Microscopists must put a thin gold film on specimens that don't conduct, or the electron image charges up. Teaching and small research laboratories do this several times a day on a crowded bench. They need a benchtop DC sputter coater that one person can carry, load and work by hand, with specimen and glow in plain view from all round. The laboratory's own rotary pump and argon bottle stand beside it. Users must be able to clean the chamber and renew the gold themselves.

We are an instrument firm with our own assembly and test rooms. Suppliers nearby cast, forge, mould, machine, press, fold, weld, plate and paint, and others make optics, circuit boards and windings.

| Subject | Target or limit |
|---|---|
| Volume | 200 a year |
| Works cost | US$3,000, gold excluded |
| Bench space, shut, without cord and hose | 450 mm wide, 400 mm deep |
| Shelf above the bench | 600 mm, also while opening |
| Mass without pump | 20 kg |
| Specimen plate | at least 40 mm across, settable 35 to 45 mm from the gold |
| Coating | 10 nm of gold in a minute; single runs up to 3 minutes |
| Argon pressure | held anywhere from 0.05 to 0.15 mbar |
| Chamber | bears full vacuum with threefold reserve |
| Opened chamber | stays open unaided; bears a 100 N push at its farthest edge |
| High voltage | none in an open chamber, even with one failed contact; IEC 61010-1 |
| Mains | 110 V, 60 Hz; also feeds the 400 W pump |
| Pump connection | KF16, 2 L/s |
| Argon supply | 0.7 bar, 4 mm hose |

**Design reasoning**

**What the coating asks for**

Ten nanometres a minute is slow work for a sputter head. A plain diode, with a flat gold cathode facing an earthed stage, should lay about 28 nm a minute at 20 mA and 1.4 kV; that rate is an estimate to test. A magnetron would be faster at a lower voltage, but it wears a ring into the gold and needs magnets near a hot cathode. The diode wears its target more evenly, so I can use thin foil. The price is that electrons warm the specimen more.

The other loads are air and hands. On a 160 mm chamber one atmosphere presses with 0.1 × π/4 × 160² = 2.0 kN. A student may lean on the open lid with 100 N.

**Where the chamber goes**

A cabinet 360 mm wide with a 168 mm chamber plate beside it would take 528 mm of a 450 mm space. So the chamber stands on the roof. Controls face the user; pump, gas and mains leave at the left side.

A metal chamber with a window would hide the glow from most sides. I take borosilicate tube, 160 mm outside with a 5 mm wall, cut to 115 mm and ground at both ends. Its 150 mm bore leaves 50 mm round the 50 mm stage for fingers. The tube stands free between two L-section rubber gaskets and lifts out for cleaning. Air puts 0.1 × 80/5 = 1.6 MPa of hoop compression into it, and the long-tube buckling formula gives over 40 bar. A chipped tube can still break, so a clear polycarbonate sleeve, 180 mm outside with a 3 mm wall, stands on the roof round it to catch splinters. With the lid open it lifts off.

The 304L lid is 8 mm thick. As a plate resting on the glass it sees 1.24 × 0.1 × (77.5/8)² = 12 MPa. The thinner seat round the central hole, and the hole itself, raise that to about 32 MPa, against a yield of 170. The 10 mm base plate sees 1.24 × 0.1 × (77.5/10)² = 7.4 MPa, doubled at its hole.

**A lid that seals, stays up and is earthed**

A loose lid would need a place on the bench, with its high-voltage lead trailing. I hinge it on a post behind the chamber. The air squeezes each 2.9 mm gasket lip by 0.4 mm, so the lid moves 0.8 mm between vented and pumped. A round pivot hole would hold its rear edge. The pin therefore floats in a slot, 1.6 mm up and 0.8 mm down from the pumped position. Two sprung washers beside the post's tongue carry earth to the lid.

The lid opens to 110°, so its weight holds it against a stop pin. A 100 N push at the rim, 209 mm from the pivot, puts 100 × 209/12 = 1,740 N on that pin. The arm's tail then sees about 360 MPa. That rules out 304, and I use aged 17-4PH bar. At the roof the same push is some 33 N m, too much to leave to 1.5 mm sheet. An 8 mm steel stay under the roof ties the post to the base plate. The post is aged 17-4PH too, though that is slower to drill: if its hollow M16 thread took the whole moment, it would see about 190 MPa, close to 304's yield.

The post is hollow, and the red lead runs down inside it. A screwed bush guards the entry and a clamp at the lower end takes a pull.

At the lid the lead ends in a push-on boot, which a hand could pull off during a run. So an aluminium guard stands over it on the feedthrough's flange, and a set screw grips the hexagon. The guard's 8 mm slot passes the lead but not the 14.5 mm boot. The boot can rise only 0.5 mm, while its contact grips 8 mm of the terminal. Tightened to 1 N m, the screw presses with 1/(0.2 × 0.004) = 1,250 N, and friction holds the guard against 2 × 0.15 × 1,250 = 375 N.

**Keeping the glow on the gold**

The target is gold foil, 54 × 0.1 mm, about 4.4 g. A stainless ring screws it to a copper cathode. An earthed brass shield surrounds ring and cathode, 1.85 mm away at the side and 1.9 mm at the front. In so narrow a gap the discharge can't strike. The shield's 49 mm mouth also hides the ring's 52 mm opening, so that gold, not steel, is sputtered. Both unscrew by hand. Pins and screw heads key the cathode through its PTFE insulator to the lid, so unscrewing the ring puts no torque on the ceramic feedthrough.

Behind PTFE the cathode keeps its heat. It weighs 167 g and stores 64 J/K. At 20 mA and 1.4 kV, 28 W for 180 s warms it by 79 K, to about 100 °C. PTFE bears 260 °C, so water cooling isn't needed.

The stage screws in a socket at 1 mm a turn. It needs no lock and no feedthrough, though its height can only be set with the lid open.

**Power and its interlock**

A variable transformer feeds a 1,150 V step-up transformer, whose crest is 1,626 V. A high-frequency supply would be lighter, but I'd have to develop and prove it for 200 sets a year. The two transformers add some 4.3 kg, which the mass limit allows. A 5 kΩ ballast steadies the glow; at 20 mA it drops 100 V. I expect about 1,400 V to remain.

Two relay contacts lie in series. Both coils are fed through a vacuum switch that closes below 20 mbar. One relay also needs the running timer, a gauge reading under 0.4 mbar and less than 60 mA. So one welded contact, or a stuck vacuum switch, leaves another way to break the circuit.

**Metering a trace of argon**

The valve's needle tapers 1:50 and its spindle has a 0.5 mm pitch, so one turn opens a radial gap of only 0.5 × 0.02/2 = 0.005 mm. Such a cone would jam if it were the shut-off. A flange on the needle closes on an O-ring and stops on metal instead. Three turns flush the chamber.

**Making 200 a year**

A moulded or cast cabinet would load each machine with tooling. Tray, cover and panels are 1.5 mm DC01, laser cut, with bends only on tray and cover. The front frame, with its rounded edges, is cut from 10 mm plate and milled, because folding would leave its corners open. Plates, manifold and ports are turned from 304L. Stage, socket and shield are bare brass, which suits a chamber that is never baked. The boot's guard is turned from aluminium bar, the splinter sleeve is cut from tube, and the bench brackets are folded from 2.5 mm steel. Only the gasket gets a mould: its section has to be seamless, and each machine takes two.

I buy transformers, meters, switches, gauge head, vacuum switch, fittings, O-rings and the feedthrough, which follows the spark-plug pattern.

**Order of assembly**

The power parts go onto the open tray. Base plate, welded manifold, post and side fittings go onto the cover, which is then lowered over the tray and screwed at the sides, with the bench brackets under the front screws. The knob shaft is coupled and the wired front panel fitted. Stage, glass, sleeve and finished lid follow. The boot is pushed on together with its guard, which was threaded onto the lead before the post. The rear panel closes last, since the final connections are made through its opening.

**Check against the brief**

- Bench space: met. Width is 428 mm over the pump flange and the right-hand bench bracket; depth is about 320 mm over the power handle and lead.
- Shelf: met. The lid's rim passes 523 mm at its highest. The open head reaches about 51 mm behind the cabinet, and its lead further, so the machine can't stand against a wall.
- Mass: met. I estimated 17 kg; the parts add up to some 18.4. One person can lift that, but there are no handles, so IEC 61010-1 asks for carrying directions, still to be written.
- Specimen plate: met, 50 mm across and settable from 30 to 51 mm.
- Coating rate: to be tested.
- Three-minute run: met at 20 mA from cold, by the heat sum above. The timer must also count heat and cut off at 140 °C, which isn't in the model yet. After a cut-off the user must let the head cool. If the count were lost at switch-off, a hot head could start as a cold one. So the timer must keep it in a memory that needs no power and resume from it at switch-on, though that may mean a wait after a long break.
- Argon pressure: to be tested. I expect 0.7 to 1.3 turns to cover 0.02 to 0.2 mbar.
- Vacuum strength: met by the sums, over fortyfold in the tube, 170/32 = 5.3 in the lid and more in the base plate. A chipped tube must be replaced. Whether the sleeve catches all splinters is to be tested by breaking a pumped-down tube.
- Staying open: met, 20° past upright.
- 100 N push: met when the machine is screwed to the bench, missed when it stands free. This stays open: the buyer has still to say whether laboratories may drill their benches. The push turns it about its rear feet with some 50 N m, while 18.4 kg a little under 0.1 m ahead of them resists with 17 N m, so a free machine tips at about 35 N. Two brackets, 0.244 m ahead of the rear feet, hold it down against (50 − 17)/0.244 = 135 N. The chamber stands to the left, so the left bracket takes some 90 N of that. With the bench screw 16 mm out, its flange sees 90 × 16/18.2 = 79 MPa, a third of its yield. The two wood screws must come in the box, but aren't in the parts list yet. Arm and post have reserve, as aged 17-4PH yields above 700 MPa. The stay sees at most 33,000/(23.5 × 8²/6) = 132 MPa of its 235.
- High voltage and IEC 61010-1: to be tested. By the sums above, the boot on the lid's terminal stays on until a tool loosens its guard. The interlock is to be tested, with each relay, the vacuum switch and the gauge failed in turn.
- Pump and argon connections: met, with a KF16 flange and a 4 mm fitting. Mains: not shown yet. The pump socket is rated at 10 A; 400 W is 3.6 A, and the motor's power factor adds to that. The coater itself takes 150/110 = 1.4 A, so the pump's rated current must stay below 6.6 A. Its start on the 8 A slow fuse is to be tested. The hose enters through the valve's spindle and twists with it, up to three turns. The pump's grommet has to be stretched from 23 mm over the 30 mm flange.
- View, cleaning and new gold: met. Only the 20 mm post and the thin red lead looping beside it interrupt the view; glass, shield and ring come off by hand.
- Works cost: not costed. Parts and labour must be priced against US$3,000 before release. Folded sheet, the plain diode, stock transformers and the spark-plug feedthrough serve it.
- Volume: the processes need only one mould. Whether our rooms can build and test 200 a year depends on the hours per machine, still to be worked out.

Sleeve and interlock keep someone from harm, so their tests hold up the release.

design.py (build123d, millimetres) builds the pieces and their assembly, and ends with product, the parts list, where each made piece names the folder of its shop programs. Its other words: bodies: what moves as one, the first standing still; joins: how the copies of a body hold; joints: a tree, each at 0 in the pose drawn; after: joints that move first; holds_by: the pair that keeps a setting, or hand, or load; stops: copies that meet at the end of a range; cables: drawn only; order: each copy with the way it comes from, and how far; show: about six seconds of the product at work; gas: the working gas of a hot-air engine; comes_out: pulls right out; along: threaded on before the wire is fixed; carries: the load of its use; yearly: how many are made in a year; spec: the ratings, loads, sizes and flows of such a product; turn: leaves its place by turning; drives: what moves each axis; tools: tool points with their payload; harnesses: wires and cables with their ends, holds and runs, cut to length. Part 1 of 5:

FILE: design.py
"""Benchtop DC sputter coater. The control panel faces +x, the service side -y."""
from math import cos, pi, radians, sin, sqrt, tan

from build123d import *


# ---- Cabinet
WIDTH, DEPTH, HEIGHT = 360, 300, 170
FOOT_D, FOOT_TIP_D, FOOT_H, FOOT_SEAT, FOOT_WASHER_D = 25, 21, 12, 3.4, 12.6
SHEET, BEND_R = 1.5, 1.5  # steel sheet and its inside radius
FOLD = SHEET + BEND_R
FLOOR_Z, TOP_Z = FOOT_H + SHEET, FOOT_H + HEIGHT
FRAME, SILL_H, RECESS, CORNER_R, FRAME_ROUND = 10, 20, 10, 2.5, 2
FRAME_LIP, FRAME_PLAY = 2.5, 0.2  # the cover lies in a rebate behind the frame's rounded edge
REAR_FRAME_W, REAR_SCREW_PITCH = 20, (334, 120)
SLOT_L, SLOT_W, SLOT_PITCH = 60, 3, (72, 9)  # air slots
TRAY_PLAY, SETTING_PLAY = 0.4, 0.5  # room for the bends' scatter and the powder; added to screw holes that line a piece up
TRAY_L, TRAY_W, TRAY_H, TRAY_END_W = 290, WIDTH - 2 * (SHEET + TRAY_PLAY), 14, 330
SILL_STEP_H, SILL_STEP_T = TRAY_H + SETTING_PLAY, RECESS - (DEPTH - TRAY_L) / 2 + SETTING_PLAY  # room for the tray behind the sill
SIDE_SCREW_X, SIDE_SCREW_Z = 138.5, 19
LABEL_W, LABEL_H, LABEL_T, LABEL_AT = 90, 55, 0.8, (-100, 122)
BRACKET_W, BRACKET_H, BRACKET_REACH, BRACKET_T, BRACKET_HOLE = 23, 26.5, 26, 2.5, 16  # its foot ends just above the bench, so that the machine stands on its feet

# ---- Control panel; places are (y, z)
PANEL_X = DEPTH / 2 - RECESS
OPENING_W, OPENING_H = WIDTH - 2 * FRAME, HEIGHT - FRAME - SILL_H
PANEL_W, PANEL_H, PANEL_Z = OPENING_W - 1, OPENING_H - 1, FOOT_H + SILL_H + OPENING_H / 2
PANEL_SCREW_PITCH = (328, 90)
SEAT_STILE, SEAT_RAIL = 23, 9  # sides, and top and bottom, of the panel's seat
VACUUM_METER_AT, CURRENT_METER_AT = (-99.5, 138), (8, 138)
BEZEL_W, BEZEL_H, BEZEL_T, WINDOW_W, WINDOW_H = 70.5, 37.5, 3, 60, 30.5
METER_W, METER_H, METER_DROP, METER_BACK, METER_STUDS = 72, 54, 8, 12, 66
METER_ROOM_H, DIAL_DEPTH, DIAL_T, MOVEMENT_D, PIVOT_DROP = 48, 8, 0.5, 24, 24
SCALE_R, SCALE_DROP, SWING, POINTER_L = 40, 34, 86, 33
DIAL_SCREW_D, DIAL_SCREW_H, DIAL_SCREWS, DIAL_SCREW_DROP = 3.2, 1, 19.5, 15
CURRENT_TICKS = [(SWING * (k / 25 - 0.5), 0, 2.5 if k % 5 else 4) for k in range(26)]  # angle, from, to
VACUUM_TICKS = [*[(a, 0, 2) for a in (-43, -34, -31, -25, -7, 15, 23, 28, 33, 43)], *[(a, -2.5, 3.5) for a in (-37, 9, 38)]]
DISPLAY_AT, DISPLAY_WINDOW, DISPLAY = (VACUUM_METER_AT[0], 90.5), (41.5, 12.5), (43, 14, 7)
KEYS_AT, KEY_PITCH, KEY_D, KEY_HOLE, KEY_PROUD = (VACUUM_METER_AT[0], 66.5), (12.8, 15.2), 6, 7, 4
TACT_W, TACT_H, TACT_STEM_D, TACT_RIM, TACT_TOP, TACT_SQUARE, KEY_TRAVEL = 6, 3.5, 3.5, 4.3, 7.3, 2.4, 0.25
TIMER_AT, TIMER_BOARD, TIMER_HOLES, TIMER_POST_H = (VACUUM_METER_AT[0], 74), (68, 54), (58, 44), 8
KNOB_AT, KNOB_TURNED, KNOB_SWEEP = (CURRENT_METER_AT[0], 75), 12, 300
SKIRT_D, SKIRT_FROM, SKIRT_TO, GRIP_D, GRIP_TO, GRIP_RIBS, KNOB_CAP_D, KNOB_SCREW_AT = 36, 2.5, 6, 23.5, 19, 40, 19.5, 10
POWER_AT, POWER_HOLE, POWER_TURN = (129, 61), 22.3, 90
POWER_D, POWER_BASE_H, POWER_RIM_H, POWER_FACE_D, POWER_TALL, POWER_THREAD = 29, 4.5, 12, 23.5, 25, 22
POWER_FIN_W, POWER_FIN_ROOT, POWER_FIN_BLEND, POWER_WINDOW, POWER_WINDOW_AT = 5, 7, 1.5, 2.2, 7.5

# ---- Chamber
CHAMBER_AT = (37, -59)
PLATE_D, BASE_T, LID_T, CHAMBER_H = 168, 10, 8, 120
BASE_Z = TOP_Z + BASE_T
LID_Z = BASE_Z + CHAMBER_H
LID_TOP = LID_Z + LID_T
GLASS_D, GLASS_WALL, GLASS_H = 160, 5, 115
SLEEVE_D, SLEEVE_WALL, SLEEVE_H = 180, 3, 127  # from the roof to just below the lid and its arm
GASKET_D, GASKET_BORE, GASKET_H, GASKET_ROUND = 169, 147, 13, 1
GASKET_GRIP, GASKET_LIP = 156.5, 2.9  # free sizes; the air's 2 kN on the lid presses the glass 0.4 into each lip
BASE_CIRCLE, MANIFOLD_CIRCLE, SOCKET_CIRCLE, BASE_TAP = 130, 42, 26, 6.8  # screw circles
STAGE_D, STAGE_T, STAGE_THREAD, STAGE_PITCH, STAGE_Z, SOCKET_H = 50, 12, 40, 1, 260, 35
STEM_L, STEM_BORE, SOCKET_FLOOR, CHANNEL_W, CHANNEL_H = 27.5, 34, 7, 14, 4.5
SOCKET_SEAM_Z, SOCKET_SEAM_W, SOCKET_KNURL_H, SOCKET_FLUTES = 15, 0.5, 12, 72
INLET_AT, INLET_D, INLET_HOLE = (30, -40), 2.5, 16  # argon inlet, midway between two pumping channels
STAGE_DOWN = STAGE_Z - STAGE_T - BASE_Z - SOCKET_H

# ---- Sputter head
SHIELD_D, SHIELD_H, SHIELD_MOUTH, SHIELD_LIP = 65, 26.5, 49, 1.5
COLLAR_THREAD, COLLAR_T, COLLAR_BORE, COLLAR_CIRCLE, LID_TAP = 62, 6, 26, 44, 5.1
COLLAR_VENT_W, COLLAR_VENT_H = 2, 0.5
INSULATOR_D, INSULATOR_T, INSULATOR_FLOOR, HEAD_POCKET_D, PIN_POCKET_D, POCKET_H = 58, 8, 2.5, 6.3, 3.6, 3.5
CATHODE_THREAD, CATHODE_T, CATHODE_NOSE, CATHODE_HOLE, CATHODE_SINK_D, CATHODE_SINK_H = 56, 8, 3, 4.2, 11, 5.5
CATHODE_PIN_D, CATHODE_PIN_L, CATHODE_PIN_IN, CATHODE_PIN_CIRCLE = 3, 8, 5, 36
TARGET_D, TARGET_T, RING_D, RING_H, RING_MOUTH, RING_LIP = 54, 0.1, 58.5, 8.5, 52, 1  # the shield hides the ring, so only gold is sputtered
RING_SEAT_D, RING_CONE_FROM, RING_CONE_TO, RING_THREAD_FROM = TARGET_D + 0.3, 1.5, 3, 4
CATHODE_Z = LID_Z - COLLAR_T - INSULATOR_T - CATHODE_T
PLUG_THREAD, PLUG_PITCH, PLUG_REACH, PLUG_HEX = 14, 1.25, 19, 16  # spark-plug seat M14 x 1.25, ISO 28741
PLUG_SHELL_H, CERAMIC_D = 14, 10
CERAMIC_TOP, CERAMIC_NOSE_D, TERMINAL_D, TERMINAL_TOP, PLUG_STUD, CRIMP_L = 42, 9, 6.3, 51, 8, 3
CERAMIC_END = LID_T + COLLAR_T + INSULATOR_T - 1  # short of the cathode, so that the nut presses cathode, insulator and collar together
PLUG_SEAL_SEAT, VENT_SEAL_SEAT = (18, 1.15), (11.2, 1.5)  # O-ring recesses
BOOT_FROM, BOOT_H, BOOT_D, BOOT_SKIRT_D, BOOT_SKIRT_H, LEAD_D = 20.5, 41, 14.5, 17.5, 13, 4
GUARD_D, GUARD_BORE, GUARD_FROM, GUARD_TO, GUARD_CAP_T = 26, 18.8, 3, 64, 2  # heights above the lid; it stands on the feedthrough's flange
GUARD_SLOT, GUARD_SLOT_H, GUARD_SCREW_AT, GUARD_TURNED = 8, 6, 7.5, 210  # the slot faces the lead's way, the screw a flat of the hexagon
VENT_OFFSET, VENT_D, VENT_HEAD_T, VENT_H, VENT_NECK_D, VENT_FLANGE_D, VENT_FLANGE_T = 59, 18, 5.5, 15.5, 10, 16, 4.5
VENT_THREAD, VENT_RELIEF_D, VENT_WAY, VENT_CROSS_D = 6, 4.6, 1.5, 1.2

# ---- Hinge
POST_AT, POST_D, POST_SHOULDER_Z, POST_TOP_Z, TONGUE_T = (-88, CHAMBER_AT[1]), 20, 298, 324, 8
POST_FOOT_D, POST_FOOT_T = 50, 10
POST_Z = TOP_Z + POST_FOOT_T
POST_THREAD, POST_PITCH, POST_SPIGOT, POST_NOSE_D, POST_NOSE_L, POST_BORE = 16, 1.5, 30, 14, 8, 11
POST_END = POST_SPIGOT + POST_NOSE_L
LEAD_HOLE_Z, LEAD_SLANT = 275, 70
BUSH_THREAD, BUSH_L, BUSH_D, BUSH_T, BUSH_GRIP, BUSH_SEAT, BUSH_SEAT_D = 8, 4, 10.5, 2, 0.1, 9, 11
JAW_W, JAW_T, JAW_SEAT, JAW_GRIP, JAW_GAP, JAW_SCREW_SPAN = 30, 10, 7, 20, 0.4, 20
JAW_SCREWS = [(s * JAW_SCREW_SPAN / 2, z) for z in (3, -JAW_GRIP / 2) for s in (-1, 1)]  # a pair beside the post's nose, a pair beside the lead
JAW_GROOVE_D, JAW_GROOVE_H = 5, 3.3  # the grooves for the lead, and their height between the two jaws
STAY_W, STAY_T, STAY_FROM, STAY_TO, STAY_SCREWS = 40, 8, -22, 85, (50, 77)  # from the post
STAY_Z, POST_HOLE = TOP_Z - SHEET - STAY_T, POST_THREAD + SETTING_PLAY
PIVOT_Z, PIVOT_D, STOP_D, STOP_REACH = 314, 4, 4, 12
PIVOT_SLOT, PIVOT_DOWN, PIVOT_UP, LID_OPEN = PIVOT_D + 0.1, 0.8, 1.6, 110
ARM_W, ARM_T, TAIL_L, TAIL_STEP, TAIL_T = 20, 8, 14, 7.5, 3.5  # the heel under the tail passes the stop pin, also with the pivot at the foot of its slot
FORK_REACH, PAD_T, PAD_FROM, PAD_TO, ARM_SCREWS = 18, 6, 30, 68, (50, 61)  # from the pivot
ARM_RELIEF_FROM, ARM_RELIEF_Z = 32, LID_Z + 1 - PIVOT_Z  # clears the gasket of a glass that stands off centre
PIVOT_WASHER, FORK_GAP = (9, 4.3), 0.7  # wave washers, 1.1 high when free, earth the lid through the post; its weight slides them
FORK_W, FORK_R, PAD_Z, ARM_RIM = TONGUE_T + 2 * FORK_GAP, 3.5, LID_TOP - PIVOT_Z, CHAMBER_AT[0] - POST_AT[0] - GASKET_D / 2 - 1

# ---- Service side; places are (x, z)
ROW_Z = 56
PUMP_AT, GAS_AT, FUSE_AT, GLAND_AT, OUTLET_AT = (CHAMBER_AT[0], 114.5), (CHAMBER_AT[0], ROW_Z), (-18, ROW_Z), (-58, ROW_Z), (-99, ROW_Z)
KF_D, KF_RIM, KF_RECESS_D, KF_RECESS_H, KF_TAPER = 30, 3, 17.2, 2.5, 15  # KF16 flange, ISO 2861
PIPE_D, PIPE_BORE, PIPE_PROUD = 20, 16, 42
KF_EDGE = 0.3
KF_HUB_D, KF_TUBE_STOP = 21, 3.2  # socket for the tube
KF_L = round(KF_RIM + (KF_D - KF_HUB_D) / 2 * tan(radians(KF_TAPER)), 1)
GROMMET_D, GROMMET_BORE, GROMMET_LIP, GROMMET_HOLE = 35, 23, 2.5, 31
VALVE_FLANGE_D, VALVE_RIM_T, VALVE_FLANGE_T, VALVE_CROWN_D, SPINDLE_D, THIMBLE_D, THIMBLE_FROM, THIMBLE_TO = 20, 2, 3, 11, 9, 13, 8, 22
VALVE_THREAD, VALVE_PITCH = 16, 1.5  # the nut's 14.4 core passes over the fitting's hexagons
VALVE_NECK_L, VALVE_THREAD_L, VALVE_TAIL_D, VALVE_L, VALVE_FLOOR = 3, 14, 12, 42, 28
VALVE_MOUTH_D = 10.2
VALVE_MOUTH_TO, VALVE_LEAD_TO = 3, 4.6  # the O-ring passes the stop pin's hole free, and is then squeezed on a cone of 20 degrees
NOSE_D, NOSE_TO, TIP_D, GUIDE_PLAY, REAM_STOCK = 7, 23.3, 6.4, 0.04, 0.2
VALVE_GUIDES = [(SPINDLE_D, 12), (NOSE_D, 25)]  # reamed diameters and their depths
VALVE_FLATS, VALVE_FLATS_L, VALVE_WASHER = 10, 7, (30, 17, 3)
SPINDLE_THREAD, SPINDLE_PITCH, SPINDLE_FROM, SPINDLE_TO, SPINDLE_NOSE, SPINDLE_SEAL_AT = 8, 0.5, 13, 18, 26.5, 8  # behind the wall's face
SPINDLE_ROOT_D, SPINDLE_GROOVE_W, SPINDLE_BORE, SPINDLE_CROSS_D, SPINDLE_CROSS_AT = 6.6, 2, 3.5, 1.5, 24.7
VALVE_LIFT, VALVE_PIN_D, VALVE_PIN_L, VALVE_PIN_AT, VALVE_PIN_ASIDE, STOP_GROOVE_D, STOP_GROOVE_W = 1.5, 2, 12, 1.5, 4.2, 6.2, 4
VALVE_SPOT_D, VALVE_SPOT_AT = 2.8, 5.5  # spot face on which the drill for the stop pin starts
STOP_GROOVE = [z - VALVE_PIN_AT - VALVE_PIN_D / 2 - VALVE_LIFT for z in (0, STOP_GROOVE_W)]
NEEDLE_D, NEEDLE_TAPER, NEEDLE_L, SEAT_L, SEAT_SEAL = 3.22, 1 / 50, 7, 8, (5.6, 0.8)
NEEDLE_STEM_D, NEEDLE_STEM_TO, NEEDLE_EYE, NEEDLE_PIN_L = 3.2, 5.5, 1.8, 6
NEEDLE_FLANGE_T, NEEDLE_EYE_AT = VALVE_FLOOR - SPINDLE_NOSE, VALVE_FLOOR - SPINDLE_CROSS_AT
NEEDLE_TIP_D, SEAT_END_D = (NEEDLE_D - NEEDLE_TAPER * length for length in (NEEDLE_L, SEAT_L))
FITTING_HEX, FITTING_SEAL_T, FITTING_STOP, FITTING_NUT_FROM, FITTING_L, FITTING_THREAD, FITTING_STUD, GAS_TUBE_D = 12, 2, 7, 8, 19, 5, 4, 4
FITTING_NOSE, GAS_TUBE_WALL, GAS_TUBE_BEND, PORT_TAP = 15, 0.8, 12, 5.5
FUSE_FLANGE_D, FUSE_WASHER_T, FUSE_FLANGE_H, FUSE_CAP_D, FUSE_CAP_H = 16, 0.8, 4.5, 13, 7
FUSE_THREAD, FUSE_CAP_THREAD, FUSE_D, FUSE_L, FUSE_SUNK, FUSE_BODY_L, FUSE_CLIP_D = 12, 9, 5.2, 20, 18, 24, 6  # fuse 5 x 20, IEC 60127
GLAND_THREAD, GLAND_PITCH, GLAND_HEX, GLAND_HEX_H, GLAND_H, GLAND_NECK_D, GLAND_SEAL_D, GLAND_TURNED, CORD_D = 18.6, 1.41, 22, 5, 22, 18.2, 13, 20, 9  # PG11
OUTLET_FLANGE_D, OUTLET_FLANGE_T, OUTLET_D, OUTLET_FRONT, OUTLET_CIRCLE, CAP_D, CAP_FROM, CAP_TO = 34, 2.5, 20, 10, 27, 24, 5.5, 12
OUTLET_COLLAR_D, OUTLET_COLLAR_T, OUTLET_GROOVE_AT, OUTLET_GROOVE_W = 21.5, 1, 4.5, 0.6
OUTLET_BACK, OUTLET_BORE, OUTLET_PINS = 9, 17, 10

# ---- Manifold
MANIFOLD_D, MANIFOLD_BORE, MANIFOLD_L, MANIFOLD_FLOOR, MANIFOLD_FLANGE_D, MANIFOLD_FLANGE_T = 32, 18, 85, 6, 52, 5
MANIFOLD_GROOVE, PORT_ROOT, GAUGE_Z, SWITCH_Z = (22, 28.6, 1.9), 11, 150, 140
PIPE_L = WIDTH / 2 + PIPE_PROUD - KF_TUBE_STOP + CHAMBER_AT[1] - PORT_ROOT
GAS_TUBE_RUN, GAS_TUBE_JOG, GAS_TUBE_RISE = WIDTH / 2 + CHAMBER_AT[1] + INLET_AT[1] - VALVE_L - FITTING_STOP, INLET_AT[0], TOP_Z - FITTING_STOP - ROW_Z
GAUGE_SPIGOT_D, GAUGE_SPIGOT_L, GAUGE_THREAD, GAUGE_PORT_L, GAUGE_STOP, GAUGE_SEAL_D, GAUGE_SEAL_AT = 16, 14, 24, 30, 10, 19, 25
GAUGE_TUBE_D, GAUGE_BORE = 12.7, 13  # quick coupling for 1/2 inch tube
GAUGE_SQUEEZED, GLAND_RING_L, GAUGE_NUT_D, GAUGE_NUT_IN, GAUGE_NUT_L = 1.9, 5, 30, 10, 13
GAUGE_NUT_AT = GAUGE_SEAL_AT + GAUGE_SQUEEZED + GLAND_RING_L - GAUGE_NUT_IN
GAUGE_TUBE_L, GAUGE_CAN_D, GAUGE_CAN_L = 42, 30, 55
SWITCH_THREAD, SWITCH_PITCH = 9.73, 0.907  # G1/8, ISO 228
SWITCH_SPIGOT_D, SWITCH_SPIGOT_L, SWITCH_PORT_D, SWITCH_PORT_L, SWITCH_TAP, SWITCH_STUD, SWITCH_SEAL_SEAT = 12, 14, 18, 28, 8.5, 7, (13.8, 1.15)
GAUGE_WAY, SWITCH_WAY, PORT_PLAY = 10, 6, 0.1
PORTS = {"pump": (PUMP_AT[1] - TOP_Z, (0, -1, 0), PIPE_D, PIPE_BORE), "gauge": (GAUGE_Z - TOP_Z, (0, 1, 0), GAUGE_SPIGOT_D, GAUGE_WAY),
         "switch": (SWITCH_Z - TOP_Z, (-1, 0, 0), SWITCH_SPIGOT_D, SWITCH_WAY)}

# ---- Power parts on the tray; places are (x, y)
FOOT_PITCH = (210, 300)
TRANSFORMER_AT, CORE_W, CORE_H, CORE_LEG, CORE_STACK, CORE_LIFT = (-88, 95), 96, 80, 16, 45, 4  # EI 96 laminations
CORE_BOLTS, CORE_WINDOW_H = (CORE_W - CORE_LEG, CORE_H - CORE_LEG), CORE_H - 2 * CORE_LEG
CORE_FOOT, CORE_FOOT_PITCH = 25, (80, 80)
BOBBIN_WALL, BOBBIN_RIM, WINDING_RIM, COIL_LEAD_PITCH = 2, 15.5, 14, 20
WINDING_H = (CORE_WINDOW_H - 3 * BOBBIN_WALL) / 2
VARIAC_X, VARIAC_D, VARIAC_BASE_T, VARIAC_L, VARIAC_CIRCLE, VARIAC_SHAFT_L, SHAFT_D, SHAFT_FLAT = 92, 84, 8, 56, 60, 19.5, 6, 0.5
STAND_T, STAND_H, STAND_FOOT, STAND_SCREW_AT, STAND_SCREW_PITCH = 2, 100, 30, 18, 64
COUPLING_X, COUPLING_D, COUPLING_L, KNOB_SHAFT_L, KNOB_FLAT_L = 112, 14, 20, 41, 8
KNOB_HOLE = 9  # the shaft runs in the variable transformer alone; the panel may stand 1.5 off it
BOARD_T, BOARD_CORNER = 1.6, 2
CONTROL_AT, CONTROL_BOARD, CONTROL_HOLES, CONTROL_POST_H = (35, 115), (110, 80), (100, 70), 10
TRIMMER_X, TRIMMER_H, TRIMMER_HOLE = (6, 13), 8.8, 4  # screws of the gauge's trimmers, from the middle of the control board
RECTIFIER_AT, RECTIFIER_BOARD, RECTIFIER_HOLES, RECTIFIER_POST_H, RECTIFIER_POST_TAP = (-85, 5), (100, 70), (90, 60), 20, 8
BRIDGE_AT, BRIDGE, BRIDGE_PITCH = (7, 19), (58, 9, 14), 16  # on the rectifier board, from its middle
BALLAST_AT, BALLAST_D, BALLAST_L, BALLAST_AXIS, BALLAST_HOLES, BALLAST_TABS, BALLAST_TAB_H = (-70, -52), 20, 90, 25, 112, 76, 45
PILLAR_D, PILLAR_H, PILLAR_TAP = 13, 20, 6  # they keep the ballast's brackets off the earthed tray
SUPPLY_AT, SUPPLY_CORE, SUPPLY_COIL, SUPPLY_HOLES = (-5, 5), (22, 50, 42), (40, 31, 23), 62
STRIP_AT, STRIP_POLES, STRIP_PITCH, STRIP_W, STRIP_H, STRIP_BODY_H, STRIP_WIRE_Z, STRIP_SCREWS = (5, -110), 4, 8, 16.5, 13, 6.4, 3.4, 8.4

# ---- Wiring
EARTH_AT, BOND_AT, FRONT_BOND_AT, CHAMBER_BOND_AT, REAR_EARTH_AT = (-105, -105), (-125, -80), (128, 164), (-127, -130), (-135, 70)
COVER_EARTH_AT, PANEL_EARTH_AT, BASE_EARTH_AT, BASE_EARTH_HOLE = (PANEL_SCREW_PITCH[0] / 2, 120), (90, 120), (-60, -31), 12
STUD_L, LUG_Z, LUGS = 12, 4.2, (1, 2, 2, 1, 1, 2, 2, 1)
EARTH_TAG_D, EARTH_TAG_REACH, EARTH_TAG_H, EARTH_TAB_D, EARTH_TAB_REACH = 26, 19, 12, 8, 14
TAB_W, TAB_T, TAB_L = 6.3, 0.8, 8  # quick-connect tab, IEC 61210
GAUGE_PINS, VACUUM_TAB_PITCH, SWITCH_L, FUSE_TAB_PITCH, FUSE_TAB_L, OUTLET_CUP_L = 10, 12, 30, 7, 7, 5
METER_TAG_PITCH, METER_TAG_L, MAGNET_DROP, CONTACT_BLOCK_H, CONTACT_ENTRY, VARIAC_TAB_AT, VARIAC_TAB_PITCH = 16, 6, 20, 40, 37, 49, 12
MOUNT_W, MOUNT_T, MOUNT_BOSS, MOUNT_H, MOUNT_SLOT = 19, 1.6, 9, 4.3, (4, 1.5)
TRAY_MOUNTS = {"outlet": (-55, -100, 0), "strip": (62, -110, 0), "front left": (128, -55, 90), "front right": (128, 62, 90),
               "variac": (15, 58, 180), "corridor": (-30, 100, 90), "primary": (-52, 160, 180)}  # x, y and the way of the loom
ROOF_MOUNTS = {"bond": (-70, -135, 225), "switch": (-58, -15, 90), "crossing": (-35, 65, 45), "gauge": (31, 115, 90),
               "roof front": (70, 25, 180), "roof middle": (-15, 25, 180), "roof rear": (-100, 25, 180)}
WALL_MOUNTS = {"bond drop": (-125, 100, -1), "sensor drop": (31, 100, 1), "panel drop": (70, 100, 1)}  # x, z and side
PANEL_MOUNTS, SUPPLY_MOUNT = {"panel left": (-44, 95), "panel right": (70, 95)}, 14
CORE_MOUNTS = {"core rear": (-32, -6, 45), "core front": (32, 6, 20)}  # on the step-up transformer, from its middle

# ---- Standard parts
PITCH = {2.5: 0.45, 3: 0.5, 4: 0.7, 5: 0.8, 6: 1}
FINE = 1
CLEAR = {2.5: 2.9, 3: 3.4, 4: 4.5, 5: 5.5}
PAN_HEAD = {2.5: (5, 2.1), 3: (5.6, 2.4), 4: (8, 3.1), 5: (9.5, 3.7)}
SMALL_PAN_HEAD = (7, 2.6)  # M4, JIS B 1111
CAP_HEAD = {3: (5.5, 2.5), 4: (7, 3), 5: (8.5, 4)}
NUT = {2.5: (5, 2), 3: (5.5, 2.4), 4: (7, 3.2), 5: (8, 4.7), FUSE_THREAD: (14, 3), 16: (24, 8), GLAND_THREAD: (24, 5)}
CLINCH = {2.5: (4.2, 6.3, 1.5), 3: (4.2, 6.3, 1.5), 4: (5.4, 7.9, 2), 5: (6.4, 8.7, 2)}  # hole, body, height
WASHER = (10, 5.3, 1)  # M5, ISO 7089
LOCK_WASHER, LUG_T = (7.6, 4.1, 0.9), 0.8  # M4, DIN 127 B
EDGE, RELIEF, THREAD_LEAD, SCREW_VENT = 0.5, 2, 0.7, 1
KNURL_PITCH, KNURL_SLANT, KNURL_H = 1.6, 30, 0.25

CUT = Mode.SUBTRACT
FLIP = Rot(0, 180, 0)


# ---- Features
def drum(d, z0, z1, mode=Mode.ADD):
    with Locations((0, 0, (z0 + z1) / 2)):
        Cylinder(d / 2, abs(z1 - z0), mode=mode)


def bore(d, z0, z1):
    drum(d, z0, z1, CUT)


def block(length, width, z0, z1, mode=Mode.ADD):
    with Locations((0, 0, (z0 + z1) / 2)):
        Box(length, width, abs(z1 - z0), mode=mode)


def taper(d0, d1, z0, z1, mode=Mode.ADD):
    with Locations((0, 0, (z0 + z1) / 2)):
        Cone(d0 / 2, d1 / 2, z1 - z0, mode=mode)


def blind_thread(d, mouth, end, pitch=None):
    """A tapped hole with its core drilled 1.5 pitches further."""
    pitch = pitch or PITCH[d]
    bore(d, mouth, end)
    bore(round(d - pitch, 1), mouth, end + 1.5 * pitch * (1 if end > mouth else -1))


def rims(builder, d, *heights):
    """The round edges of that diameter at those heights."""
    return builder.edges().filter_by(GeomType.CIRCLE).filter_by(lambda e: abs(2 * e.radius - d) < 0.01 and any(abs(e.arc_center.Z - z) < 0.01 for z in heights))


def half_section(*points):
    with BuildSketch(Plane.XZ) as section:
        Polygon(*points, align=None)
    return section.sketch


def hexagon(flats, z0, z1):
    """A hexagon with turned corners."""
    with BuildPart() as bar:
        drum(1.17 * flats, z0, z1)
        chamfer(bar.edges().filter_by(GeomType.CIRCLE), 0.06 * flats)
        with BuildSketch(Plane.XY.offset(z0)):
            RegularPolygon(flats / 2, 6, major_radius=False)
        extrude(amount=z1 - z0, mode=Mode.INTERSECT)
    return bar.part


def knurl(d, z0, z1):
    """Raised diamonds in staggered rows, their tips on the diameter."""
    teeth, root = round(pi * d / KNURL_PITCH), d / 2 - KNURL_H
    rows = round((z1 - z0) * 2 * tan(radians(KNURL_SLANT)) / KNURL_PITCH)
    along, across = 0.95 * (z1 - z0) / rows, 0.95 * pi * root / teeth
    with BuildPart() as diamond:
        with BuildSketch():
            Polygon((along, 0), (0, across), (-along, 0), (0, -across))
        extrude(amount=1.2 * KNURL_H, taper=50)
    revolve(half_section((root, z0), (d, z0), (d, z1), (root, z1)), Axis.Z, mode=CUT)
    with Locations(*[Location((0, 0, z0 + (z1 - z0) * k / rows), 180 * k / teeth) for k in range(1, rows)]), PolarLocations(d / 2 - 1.2 * KNURL_H, teeth):
        add(diamond.part, rotation=(0, 90, 0))


def folded(plane, *corners, thick=SHEET, radius=BEND_R):
    """The section of a sheet whose outside runs anticlockwise through square corners."""
    outer = [Vector(*c) for c in corners]
    inward = [Vector(0, 0), *[(b - a).normalized().rotate(Axis.Z, 90) * thick for a, b in zip(outer, outer[1:])], Vector(0, 0)]
    inner = [p + before + after for p, before, after in zip(outer, inward, inward[1:])]
    with BuildSketch(plane) as section:
        Polygon(*outer, *inner[::-1], align=None)
        for side, r in ((outer, radius + thick), (inner, radius)):
            fillet([section.vertices().sort_by_distance(corner)[0] for corner in side[1:-1]], r)
    return section.sketch


def cabinet_outline(inset=0):
    """The cabinet from the front, less the inset at its top and sides."""
    with BuildSketch() as outline:
        Rectangle(WIDTH - 2 * inset, HEIGHT - inset, align=(Align.CENTER, Align.MIN))
        fillet(outline.vertices().group_by(Axis.Y)[-1], CORNER_R - inset)
    return outline.sketch


def grid(at, pitch):
    return [(at[0] + i * pitch[0] / 2, at[1] + j * pitch[1] / 2) for i in (-1, 1) for j in (-1, 1)]


def circle(d, count, start=0):
    return [(d / 2 * cos(radians(start + 360 * k / count)), d / 2 * sin(radians(start + 360 * k / count))) for k in range(count)]


# ---- Hole patterns
BASE_HOLES, MANIFOLD_HOLES, SOCKET_HOLES = circle(BASE_CIRCLE, 4, 45), circle(MANIFOLD_CIRCLE, 4, 45), circle(SOCKET_CIRCLE, 3, 60)
COLLAR_HOLES, OUTLET_HOLES, VARIAC_HOLES = circle(COLLAR_CIRCLE, 3), circle(OUTLET_CIRCLE, 3, 90), circle(VARIAC_CIRCLE, 3, 90)
CATHODE_PINS = circle(CATHODE_PIN_CIRCLE, 2, 90)
ARM_HOLES, STAY_HOLES = ([(POST_AT[0] + x - CHAMBER_AT[0], 0) for x in screws] for screws in (ARM_SCREWS, STAY_SCREWS))
PANEL_HOLES, REAR_HOLES, FOOT_HOLES = grid((0, PANEL_Z), PANEL_SCREW_PITCH), grid((0, HEIGHT / 2), REAR_SCREW_PITCH), grid((0, 0), FOOT_PITCH)
TRAY_HOLES = [*grid(TRANSFORMER_AT, CORE_FOOT_PITCH),
              *[(VARIAC_X + STAND_SCREW_AT, KNOB_AT[0] + s * STAND_SCREW_PITCH / 2) for s in (-1, 1)],
              *[(SUPPLY_AT[0], SUPPLY_AT[1] + s * SUPPLY_HOLES / 2) for s in (-1, 1)]]
PILLAR_HOLES = [(BALLAST_AT[0] + s * BALLAST_HOLES / 2, BALLAST_AT[1]) for s in (-1, 1)]
STRIP_HOLES = [(STRIP_AT[0], STRIP_AT[1] + s * STRIP_PITCH) for s in (-1, 1)]
TRIMMER_HOLES = [(CONTROL_AT[0] + x, CONTROL_POST_H + BOARD_T + TRIMMER_H) for x in TRIMMER_X]
KEYS = [(KEYS_AT[0] + (column - 1.5) * KEY_PITCH[0], KEYS_AT[1] + row * KEY_PITCH[1] / 2) for column in range(4) for row in (1, -1)]
METERS = [VACUUM_METER_AT, CURRENT_METER_AT]


# ---- Cabinet
def make_cover():
    """Top and sides in one sheet, welded round the two frames."""
    side = WIDTH / 2
    with BuildPart() as cover:
        extrude(folded(Plane.YZ.offset(-DEPTH / 2), (side, 0), (side, HEIGHT), (-side, HEIGHT), (-side, 0), radius=CORNER_R - SHEET), amount=DEPTH - FRAME_LIP, dir=(1, 0, 0))
        with BuildSketch(Plane.XY.offset(HEIGHT)):  # manifold, screws of base and stay, earth stud, argon inlet and post
            with Locations(CHAMBER_AT):
                Circle(MANIFOLD_FLANGE_D / 2 + 1)
                with Locations(*BASE_HOLES, *STAY_HOLES):
                    Circle(CLEAR[5] / 2)
                with Locations(BASE_EARTH_AT):
                    Circle(BASE_EARTH_HOLE / 2)
                with Locations(INLET_AT):
                    Circle(INLET_HOLE / 2)
            with Locations(POST_AT):
                Circle(POST_HOLE / 2)
        extrude(amount=-SHEET, mode=CUT)
        with BuildSketch(Plane.XZ.offset(side)):
            for (x, height), d in ((PUMP_AT, GROMMET_HOLE), (GAS_AT, VALVE_THREAD + 0.2), (FUSE_AT, FUSE_THREAD + 0.2), (GLAND_AT, GLAND_THREAD + 0.2), (OUTLET_AT, OUTLET_D + 0.2)):
                with Locations((x, height - FOOT_H)):
                    Circle(d / 2)
            with Locations((OUTLET_AT[0], OUTLET_AT[1] - FOOT_H)), Locations(*OUTLET_HOLES):
                Circle(CLEAR[2.5] / 2)
        extrude(amount=-SHEET, mode=CUT)
        with BuildSketch(Plane.XZ.offset(-side)), Locations(*TRIMMER_HOLES):  # the gauge is trimmed with the cabinet shut
            Circle(TRIMMER_HOLE / 2)
        extrude(amount=SHEET, mode=CUT)
        with BuildSketch(Plane.XZ), Locations((0, SIDE_SCREW_Z - FOOT_H)), GridLocations(2 * SIDE_SCREW_X, 0, 2, 1):
            Circle(CLEAR[4] / 2)
        extrude(amount=side, both=True, mode=CUT)
    return cover.part


def make_front_frame():
    """Head, jambs and sill round the recessed panel, with all front edges rounded."""
    with BuildPart() as frame:  # cut whole from plate, since the brake leaves the corners of a folded frame open
        with BuildSketch():
            add(cabinet_outline())
            with Locations((0, SILL_H + OPENING_H / 2)):
                RectangleRounded(OPENING_W, OPENING_H, CORNER_R, mode=CUT)
        extrude(amount=RECESS)
        fillet(frame.edges().group_by(Axis.Z)[-1], FRAME_ROUND)
        with BuildSketch():  # rebate for the cover
            Rectangle(2 * WIDTH, 2 * HEIGHT, align=(Align.CENTER, Align.MIN))
            add(cabinet_outline(SHEET + FRAME_PLAY), mode=CUT)
        extrude(amount=RECESS - FRAME_LIP, mode=CUT)
        block(WIDTH, 2 * SILL_STEP_H, 0, SILL_STEP_T, CUT)
    return frame.part


def make_rear_frame():  # stiffens the cover and carries the rear panel
    with BuildPart() as frame:
        with BuildSketch() as outline:
            add(cabinet_outline(SHEET))
            RectangleRounded(WIDTH - 2 * REAR_FRAME_W, 2 * (HEIGHT - REAR_FRAME_W), FOLD, mode=CUT)
            fillet(outline.vertices().group_by(Axis.Y)[0], 2)
            with Locations(*REAR_HOLES):
                Circle(CLINCH[4][0] / 2, mode=CUT)
        extrude(amount=SHEET)
    return frame.part


def make_panel_seat():  # carries the panel, and closes the gap round it
    with BuildPart() as seat:
        with BuildSketch():
            RectangleRounded(WIDTH - 2 * SHEET, OPENING_H + SEAT_RAIL, 2)
            RectangleRounded(WIDTH - 2 * (SHEET + SEAT_STILE), OPENING_H - SEAT_RAIL, FOLD, mode=CUT)
            with GridLocations(*PANEL_SCREW_PITCH, 2, 2):
                Circle(CLINCH[4][0] / 2, mode=CUT)
        extrude(amount=SHEET)
    return seat.part


def make_tray():
    end, side = TRAY_L / 2, TRAY_W / 2
    with BuildPart() as tray:
        extrude(folded(Plane.YZ, (-side, TRAY_H), (-side, 0), (side, 0), (side, TRAY_H)), amount=end, both=True)
        with GridLocations(TRAY_L, 0, 2, 1):
            block(2 * FOLD, TRAY_END_W, 0, SHEET, CUT)
        extrude(folded(Plane.XZ, (-end, TRAY_H), (-end, 0), (end, 0), (end, TRAY_H)), amount=TRAY_END_W / 2, both=True)
        with BuildSketch():
            with GridLocations(TRAY_L, TRAY_END_W + RELIEF, 2, 2):
                SlotOverall(2 * (FOLD + RELIEF), RELIEF)
            for size, holes in ((5, FOOT_HOLES), (4, TRAY_HOLES), (3, grid(CONTROL_AT, CONTROL_HOLES)), (2.5, STRIP_HOLES)):
                with Locations(*holes):
                    Circle(CLINCH[size][0] / 2)
            with Locations(*grid(RECTIFIER_AT, RECTIFIER_HOLES)):
                Circle(CLEAR[3] / 2)
            with Locations(*PILLAR_HOLES):
                Circle((CLEAR[4] + SETTING_PLAY) / 2)
            with Locations(BALLAST_AT), GridLocations(*SLOT_PITCH, 1, 5):
                SlotOverall(SLOT_L, SLOT_W)
        extrude(amount=SHEET, mode=CUT)
        with BuildSketch(Plane.XZ), Locations((0, SIDE_SCREW_Z - FOOT_H)), GridLocations(2 * SIDE_SCREW_X, 0, 2, 1):
            Circle(CLINCH[4][0] / 2)
        extrude(amount=side, both=True, mode=CUT)
    return tray.part


def make_rear_panel():
    with BuildPart() as panel:
        with BuildSketch():
            RectangleRounded(TRAY_W, HEIGHT - SHEET - TRAY_PLAY, 2, align=(Align.CENTER, Align.MIN))
            with Locations(*REAR_HOLES):
                Circle((CLEAR[4] + SETTING_PLAY) / 2, mode=CUT)
            with Locations((0, 0.7 * HEIGHT)), GridLocations(*SLOT_PITCH, 4, 6):
                SlotOverall(SLOT_L, SLOT_W, mode=CUT)
        extrude(amount=SHEET)
    return panel.part


def make_front_panel():
    with BuildPart() as panel:
        with BuildSketch():
            RectangleRounded(PANEL_W, PANEL_H, 2)
            with Locations((0, -PANEL_Z)):
                with Locations(*PANEL_HOLES):
                    Circle((CLEAR[4] + SETTING_PLAY) / 2, mode=CUT)
                with Locations(*METERS):
                    Rectangle(WINDOW_W, WINDOW_H, mode=CUT)
                    with GridLocations(METER_STUDS, 0, 2, 1):
                        Circle(CLEAR[2.5] / 2, mode=CUT)
                with Locations(DISPLAY_AT):
                    Rectangle(*DISPLAY_WINDOW, mode=CUT)
                with Locations(*KEYS):
                    Circle(KEY_HOLE / 2, mode=CUT)
                with Locations(KNOB_AT):
                    Circle(KNOB_HOLE / 2, mode=CUT)
                with Locations(POWER_AT):  # 22 mm control hole with its notch, IEC 60947-5-1
                    Circle(POWER_HOLE / 2, mode=CUT)
                    Rectangle(3.2, 13, align=(Align.CENTER, Align.MIN), mode=CUT)
        extrude(amount=SHEET)
    return panel.part


def make_rating_plate():
    with BuildPart() as plate:
        with BuildSketch():
            RectangleRounded(LABEL_W, LABEL_H, 1)
        extrude(amount=LABEL_T)
    return plate.part


def make_bench_bracket():
    """Screwed to the bench, it holds the front down when the open lid is pushed."""
    with BuildPart() as bracket:
        extrude(folded(Plane.XZ, (0, BRACKET_H), (0, 0), (BRACKET_REACH, 0), thick=BRACKET_T, radius=BRACKET_T), amount=BRACKET_W / 2, both=True)
        fillet(bracket.edges().filter_by(Axis.Z).group_by(Axis.X)[-1], 4)
        with Locations((BRACKET_HOLE, 0)):
            bore(CLEAR[5], 0, BRACKET_T)
        with Locations(Location((0, 0, SIDE_SCREW_Z - SETTING_PLAY), (0, 90, 0))):
            bore(CLEAR[4], 0, BRACKET_T)
    return bracket.part


def make_foot():
    with BuildPart() as foot:
        taper(FOOT_TIP_D, FOOT_D, -FOOT_H, 0)
        fillet(rims(foot, FOOT_TIP_D, -FOOT_H), 1.2)
        bore(5.3, -FOOT_H, 0)
        bore(11, -FOOT_H, -FOOT_SEAT)
        bore(FOOT_WASHER_D, -FOOT_SEAT, 1 - FOOT_SEAT)
    return foot.part


# ---- Chamber
def make_base_plate():
    with BuildPart() as plate:
        drum(PLATE_D, 0, BASE_T)
        chamfer(rims(plate, PLATE_D, 0, BASE_T), EDGE)
        bore(PIPE_BORE, 0, BASE_T)  # pumping hole, blind threads and argon inlet
        with Locations(*BASE_HOLES, *STAY_HOLES):
            blind_thread(5, 0, BASE_TAP)
        with Locations(*MANIFOLD_HOLES):
            blind_thread(4, 0, BASE_TAP)
        with Locations(*SOCKET_HOLES):
            blind_thread(4, BASE_T, BASE_T - BASE_TAP)
        with Locations(INLET_AT):
            blind_thread(FITTING_THREAD, 0, PORT_TAP)
            bore(INLET_D, 0, BASE_T)
    return plate.part


def make_glass_cylinder():
    with BuildPart() as glass:
        drum(GLASS_D, 0, GLASS_H)
        bore(GLASS_D - 2 * GLASS_WALL, 0, GLASS_H)
    return glass.part


def make_splinter_sleeve():
    with BuildPart() as sleeve:
        drum(SLEEVE_D, 0, SLEEVE_H)
        bore(SLEEVE_D - 2 * SLEEVE_WALL, 0, SLEEVE_H)
    return sleeve.part


def make_chamber_gasket():
    """An L section, stretched over the end of the glass."""
    with BuildPart() as gasket:
        drum(GASKET_D, 0, GASKET_H)
        chamfer(rims(gasket, GASKET_D, 0), 2 * GASKET_ROUND)
        fillet(rims(gasket, GASKET_D, GASKET_H), GASKET_ROUND)
        bore(GASKET_GRIP, GASKET_LIP, GASKET_H)
        bore(GASKET_BORE, 0, GASKET_LIP)
    return gasket.part


def make_stage_socket(knurled=True):
    with BuildPart() as socket:
        drum(STAGE_D, 0, SOCKET_H)
        bore(STAGE_THREAD, SOCKET_FLOOR, SOCKET_H)
        bore(STAGE_THREAD + 0.4, SOCKET_FLOOR, SOCKET_FLOOR + RELIEF)
        chamfer(rims(socket, STAGE_D, SOCKET_H), EDGE)
        with PolarLocations(STAGE_D / 2, 3):  # pumping channels
            block(STAGE_D, CHANNEL_W, 0, CHANNEL_H, CUT)
        bore(MANIFOLD_BORE, 0, SOCKET_FLOOR)  # vents the hollow stem
        with Locations(*SOCKET_HOLES):
            bore(CLEAR[4], 0, SOCKET_FLOOR)
        with BuildSketch(Plane.XZ), Locations((STAGE_D / 2, SOCKET_SEAM_Z)):  # seam above the foot
            Rectangle(2 * SOCKET_SEAM_W, SOCKET_SEAM_W)
        revolve(axis=Axis.Z, mode=CUT)
        if knurled:
            with BuildSketch(), PolarLocations(STAGE_D / 2 + KNURL_H, SOCKET_FLUTES):
                RegularPolygon(3 * KNURL_H, 4)
            extrude(amount=SOCKET_KNURL_H, mode=CUT)
    return socket.part


def make_stage():
    with BuildPart() as stage:
        drum(STAGE_D, 0, STAGE_T)
        drum(STAGE_THREAD - 1.6, -RELIEF, 0)
        drum(STAGE_THREAD, -STEM_L, -RELIEF)
        chamfer(rims(stage, STAGE_D, 0, STAGE_T), EDGE)
        chamfer(rims(stage, STAGE_THREAD, -STEM_L), THREAD_LEAD)
        bore(STEM_BORE, -STEM_L, -RELIEF)
    return stage.part


# ---- Lid and sputter head
def make_lid():
    with BuildPart() as lid:
        drum(PLATE_D, 0, LID_T)
        chamfer(rims(lid, PLATE_D, 0, LID_T), EDGE)
        for x, thread, (seat_d, seat_h) in ((0, PLUG_THREAD, PLUG_SEAL_SEAT), (VENT_OFFSET, VENT_THREAD, VENT_SEAL_SEAT)):
            with Locations((x, 0)):
                bore(thread, 0, LID_T)
                bore(seat_d, LID_T - seat_h, LID_T)
        with Locations(*COLLAR_HOLES):
            blind_thread(3, 0, LID_TAP)
        with Locations(*ARM_HOLES):
            blind_thread(4, LID_T, LID_T - LID_TAP)
    return lid.part


def make_shield_collar():
    with BuildPart() as collar:
        drum(COLLAR_THREAD, -COLLAR_T, 0)
        chamfer(rims(collar, COLLAR_THREAD, -COLLAR_T, 0), THREAD_LEAD)
        bore(COLLAR_BORE, -COLLAR_T, 0)
        with Locations(*COLLAR_HOLES):
            bore(CLEAR[3], -COLLAR_T, 0)
        with PolarLocations(COLLAR_CIRCLE / 2, len(COLLAR_HOLES)):  # grooves vent the rooms above the insulator
            block(COLLAR_BORE, COLLAR_VENT_W, -COLLAR_T, COLLAR_VENT_H - COLLAR_T, CUT)
    return collar.part


def make_shield():
    with BuildPart() as shield:
        drum(SHIELD_D, 0, SHIELD_H)
        chamfer(rims(shield, SHIELD_D, 0), EDGE)
        bore(SHIELD_MOUTH, 0, SHIELD_LIP)
        bore(COLLAR_THREAD + 0.2, SHIELD_LIP, SHIELD_H - COLLAR_T)  # dark space round the target ring
        bore(COLLAR_THREAD, SHIELD_H - COLLAR_T, SHIELD_H)
    return shield.part


def make_cathode_insulator():
    """Its pockets take the cathode's pins and the collar's screw heads, so no torque reaches the feedthrough."""
    with BuildPart() as insulator:
        drum(INSULATOR_D, 0, INSULATOR_T)
        chamfer(rims(insulator, INSULATOR_D, 0, INSULATOR_T), EDGE)
        bore(CERAMIC_NOSE_D + 1, 0, INSULATOR_T)
        bore(PLUG_THREAD + 1, INSULATOR_FLOOR, INSULATOR_T)
        with Locations(*COLLAR_HOLES):
            bore(HEAD_POCKET_D, INSULATOR_T - POCKET_H, INSULATOR_T)
        with Locations(*CATHODE_PINS):
            bore(PIN_POCKET_D, 0, POCKET_H)
    return insulator.part

def make_cathode():
    with BuildPart() as cathode:
        drum(TARGET_D, 0, RELIEF)
        taper(TARGET_D, CATHODE_THREAD, RELIEF, CATHODE_NOSE)
        drum(CATHODE_THREAD, CATHODE_NOSE, CATHODE_T)
        chamfer(rims(cathode, CATHODE_THREAD, CATHODE_T), THREAD_LEAD)
        bore(CATHODE_HOLE, 0, CATHODE_T)
        bore(CATHODE_SINK_D, 0, CATHODE_SINK_H)
        with Locations(*CATHODE_PINS):
            bore(CATHODE_PIN_D, CATHODE_T - CATHODE_PIN_IN, CATHODE_T)
    return cathode.part


def make_target():
    with BuildPart() as target:
        drum(TARGET_D, 0, TARGET_T)
    return target.part


def make_target_ring():
    with BuildPart() as ring:
        drum(RING_D, 0, RING_H)
        chamfer(rims(ring, RING_D, 0), EDGE)
        bore(RING_MOUTH, 0, RING_LIP)
        bore(RING_SEAT_D, RING_LIP, RING_CONE_FROM)
        taper(RING_SEAT_D, CATHODE_THREAD + 0.2, RING_CONE_FROM, RING_CONE_TO, CUT)  # leads a foil that has slipped back into its seat
        bore(CATHODE_THREAD + 0.2, RING_CONE_TO, RING_THREAD_FROM)
        bore(CATHODE_THREAD, RING_THREAD_FROM, RING_H)
    return ring.part


def make_feedthrough_shell():
    with BuildPart() as shell:
        drum(PLUG_THREAD, -PLUG_REACH, 0)
        drum(PLUG_HEX + 4, 0, 3)
        drum(PLUG_HEX - 1.5, 3, PLUG_SHELL_H)
        fillet(rims(shell, PLUG_HEX - 1.5, PLUG_SHELL_H), 2)
        add(hexagon(PLUG_HEX, 4.5, 10.5))
        bore(CERAMIC_D, 0, PLUG_SHELL_H)
        bore(CERAMIC_NOSE_D, -PLUG_REACH, 0)
    return shell.part


def make_feedthrough_ceramic():
    with BuildPart() as ceramic:
        drum(CERAMIC_D, 0, CERAMIC_TOP)
        fillet(rims(ceramic, CERAMIC_D, CERAMIC_TOP), 1.5)
        drum(CERAMIC_NOSE_D, -CERAMIC_END, 0)
        bore(3, -CERAMIC_END, CERAMIC_TOP)
    return ceramic.part


def make_feedthrough_conductor():
    with BuildPart() as conductor:
        drum(3, -CERAMIC_END, CERAMIC_TOP)
        drum(4, -CERAMIC_END - PLUG_STUD, -CERAMIC_END)
        drum(TERMINAL_D, CERAMIC_TOP, TERMINAL_TOP)
        chamfer(rims(conductor, TERMINAL_D, TERMINAL_TOP), 1)
    return conductor.part


def make_boot():
    with BuildPart() as boot:
        drum(BOOT_SKIRT_D, 0, BOOT_SKIRT_H)
        chamfer(rims(boot, BOOT_SKIRT_D, BOOT_SKIRT_H), 1.4)
        drum(BOOT_D, BOOT_SKIRT_H, BOOT_H)
        fillet(rims(boot, BOOT_D, BOOT_H), 4.5)
        bore(CERAMIC_D - 0.6, 0, CERAMIC_TOP - BOOT_FROM)
        bore(TERMINAL_D + 1, 0, TERMINAL_TOP + 2 - BOOT_FROM)
        bore(LEAD_D, 0, BOOT_H)
    return boot.part


def make_boot_contact():
    with BuildPart() as contact:
        drum(TERMINAL_D + 1, -8, 2)
        bore(TERMINAL_D, -8, 1)
        drum(LEAD_D - 1, 2, 2 + CRIMP_L)  # crimped onto the lead's strands
        bore(LEAD_D - 2, 2, 2 + CRIMP_L)
        block(1, 2 * TERMINAL_D, -8, -1, CUT)
    return contact.part


def make_boot_guard():
    """It keeps the boot on its terminal until the set screw is loosened. The lead leaves through the slot."""
    with BuildPart() as guard:
        drum(GUARD_D, GUARD_FROM, GUARD_TO)
        chamfer(rims(guard, GUARD_D, GUARD_TO), 1.5)
        bore(GUARD_BORE, GUARD_FROM, GUARD_TO - GUARD_CAP_T)
        with BuildSketch(Plane.XY.offset(GUARD_TO)), Locations((GUARD_D / 2, 0)):
            SlotCenterToCenter(GUARD_D, GUARD_SLOT)
        extrude(amount=-GUARD_SLOT_H, mode=CUT)
        fillet(guard.edges().group_by(Axis.Z)[-1].filter_by(lambda e: e.length < GUARD_D), 1)  # the slot's edges, for the lead's sake
        with Locations(Location((0, 0, GUARD_SCREW_AT), (0, -90, 0))):
            bore(4, 0, GUARD_D)
    return guard.part


def make_vent_screw(knurled=True):
    with BuildPart() as screw:
        drum(VENT_FLANGE_D, 0, VENT_FLANGE_T)
        chamfer(rims(screw, VENT_FLANGE_D, VENT_FLANGE_T), 1.5)
        drum(VENT_NECK_D, VENT_FLANGE_T, VENT_H)
        drum(VENT_D, VENT_H - VENT_HEAD_T, VENT_H)
        drum(VENT_RELIEF_D, -RELIEF, 0)
        drum(VENT_THREAD, -LID_T, -RELIEF)
        chamfer(rims(screw, VENT_D, VENT_H - VENT_HEAD_T, VENT_H), EDGE)
        chamfer(rims(screw, VENT_THREAD, -LID_T), THREAD_LEAD)
        bore(VENT_WAY, -LID_T, 0)  # once the seal is lifted, air enters at the relief and runs down the middle
        with Locations(Location((0, 0, -RELIEF / 2), (90, 0, 0))):
            bore(VENT_CROSS_D, -VENT_THREAD, VENT_THREAD)
        if knurled:
            knurl(VENT_D, VENT_H - VENT_HEAD_T, VENT_H)
    return screw.part


# ---- Hinge
def stop_place():
    """From the pivot to the stop pin, which the tail of the open arm meets."""
    x, z, turn = -STOP_REACH, ARM_T / 2 - TAIL_T - STOP_D / 2, radians(LID_OPEN)
    return x * cos(turn) - z * sin(turn), x * sin(turn) + z * cos(turn)


def post_entry():
    """The seat of the lead's bush in the post."""
    return Pos(0, 0, LEAD_HOLE_Z - POST_Z) * Rot(0, -LEAD_SLANT, 0) * Pos(0, 0, BUSH_SEAT)


def make_hinge_post():
    top, pivot, knee = POST_TOP_Z - POST_Z, PIVOT_Z - POST_Z, LEAD_HOLE_Z - POST_Z
    with BuildPart() as post:
        drum(POST_D, 0, top)
        drum(POST_THREAD, -POST_SPIGOT, 0)
        chamfer(rims(post, POST_D, top) + rims(post, POST_THREAD, -POST_SPIGOT), 1.2)
        drum(POST_NOSE_D, -POST_END, 0)  # carries the clamp of the lead
        with GridLocations(0, POST_D + TONGUE_T, 1, 2):
            block(POST_D, POST_D, POST_SHOULDER_Z - POST_Z, top, CUT)
        with BuildSketch(Plane.XZ), Locations((0, pivot)):
            with Locations((0, (PIVOT_UP - PIVOT_DOWN) / 2)):  # the lid finds its own seat, and the gaskets lift it when air is let in
                SlotCenterToCenter(PIVOT_UP + PIVOT_DOWN, PIVOT_SLOT, rotation=90)
            with Locations(stop_place()):
                Circle(STOP_D / 2)
        extrude(amount=POST_D, both=True, mode=CUT)
        bore(POST_BORE, -POST_END, knee + BUSH_THREAD / 2)  # way of the lead
        chamfer(rims(post, POST_BORE, -POST_END), EDGE)
        with Locations(post_entry()):
            bore(BUSH_THREAD, -BUSH_SEAT, 0)
            bore(BUSH_SEAT_D, 0, POST_D)
    return post.part


def make_post_foot():
    with BuildPart() as foot:
        drum(POST_FOOT_D, 0, POST_FOOT_T)
        bore(POST_THREAD + 0.2, 0, POST_FOOT_T)
        chamfer(foot.edges().group_by(Axis.Z)[-1], EDGE)
    return foot.part
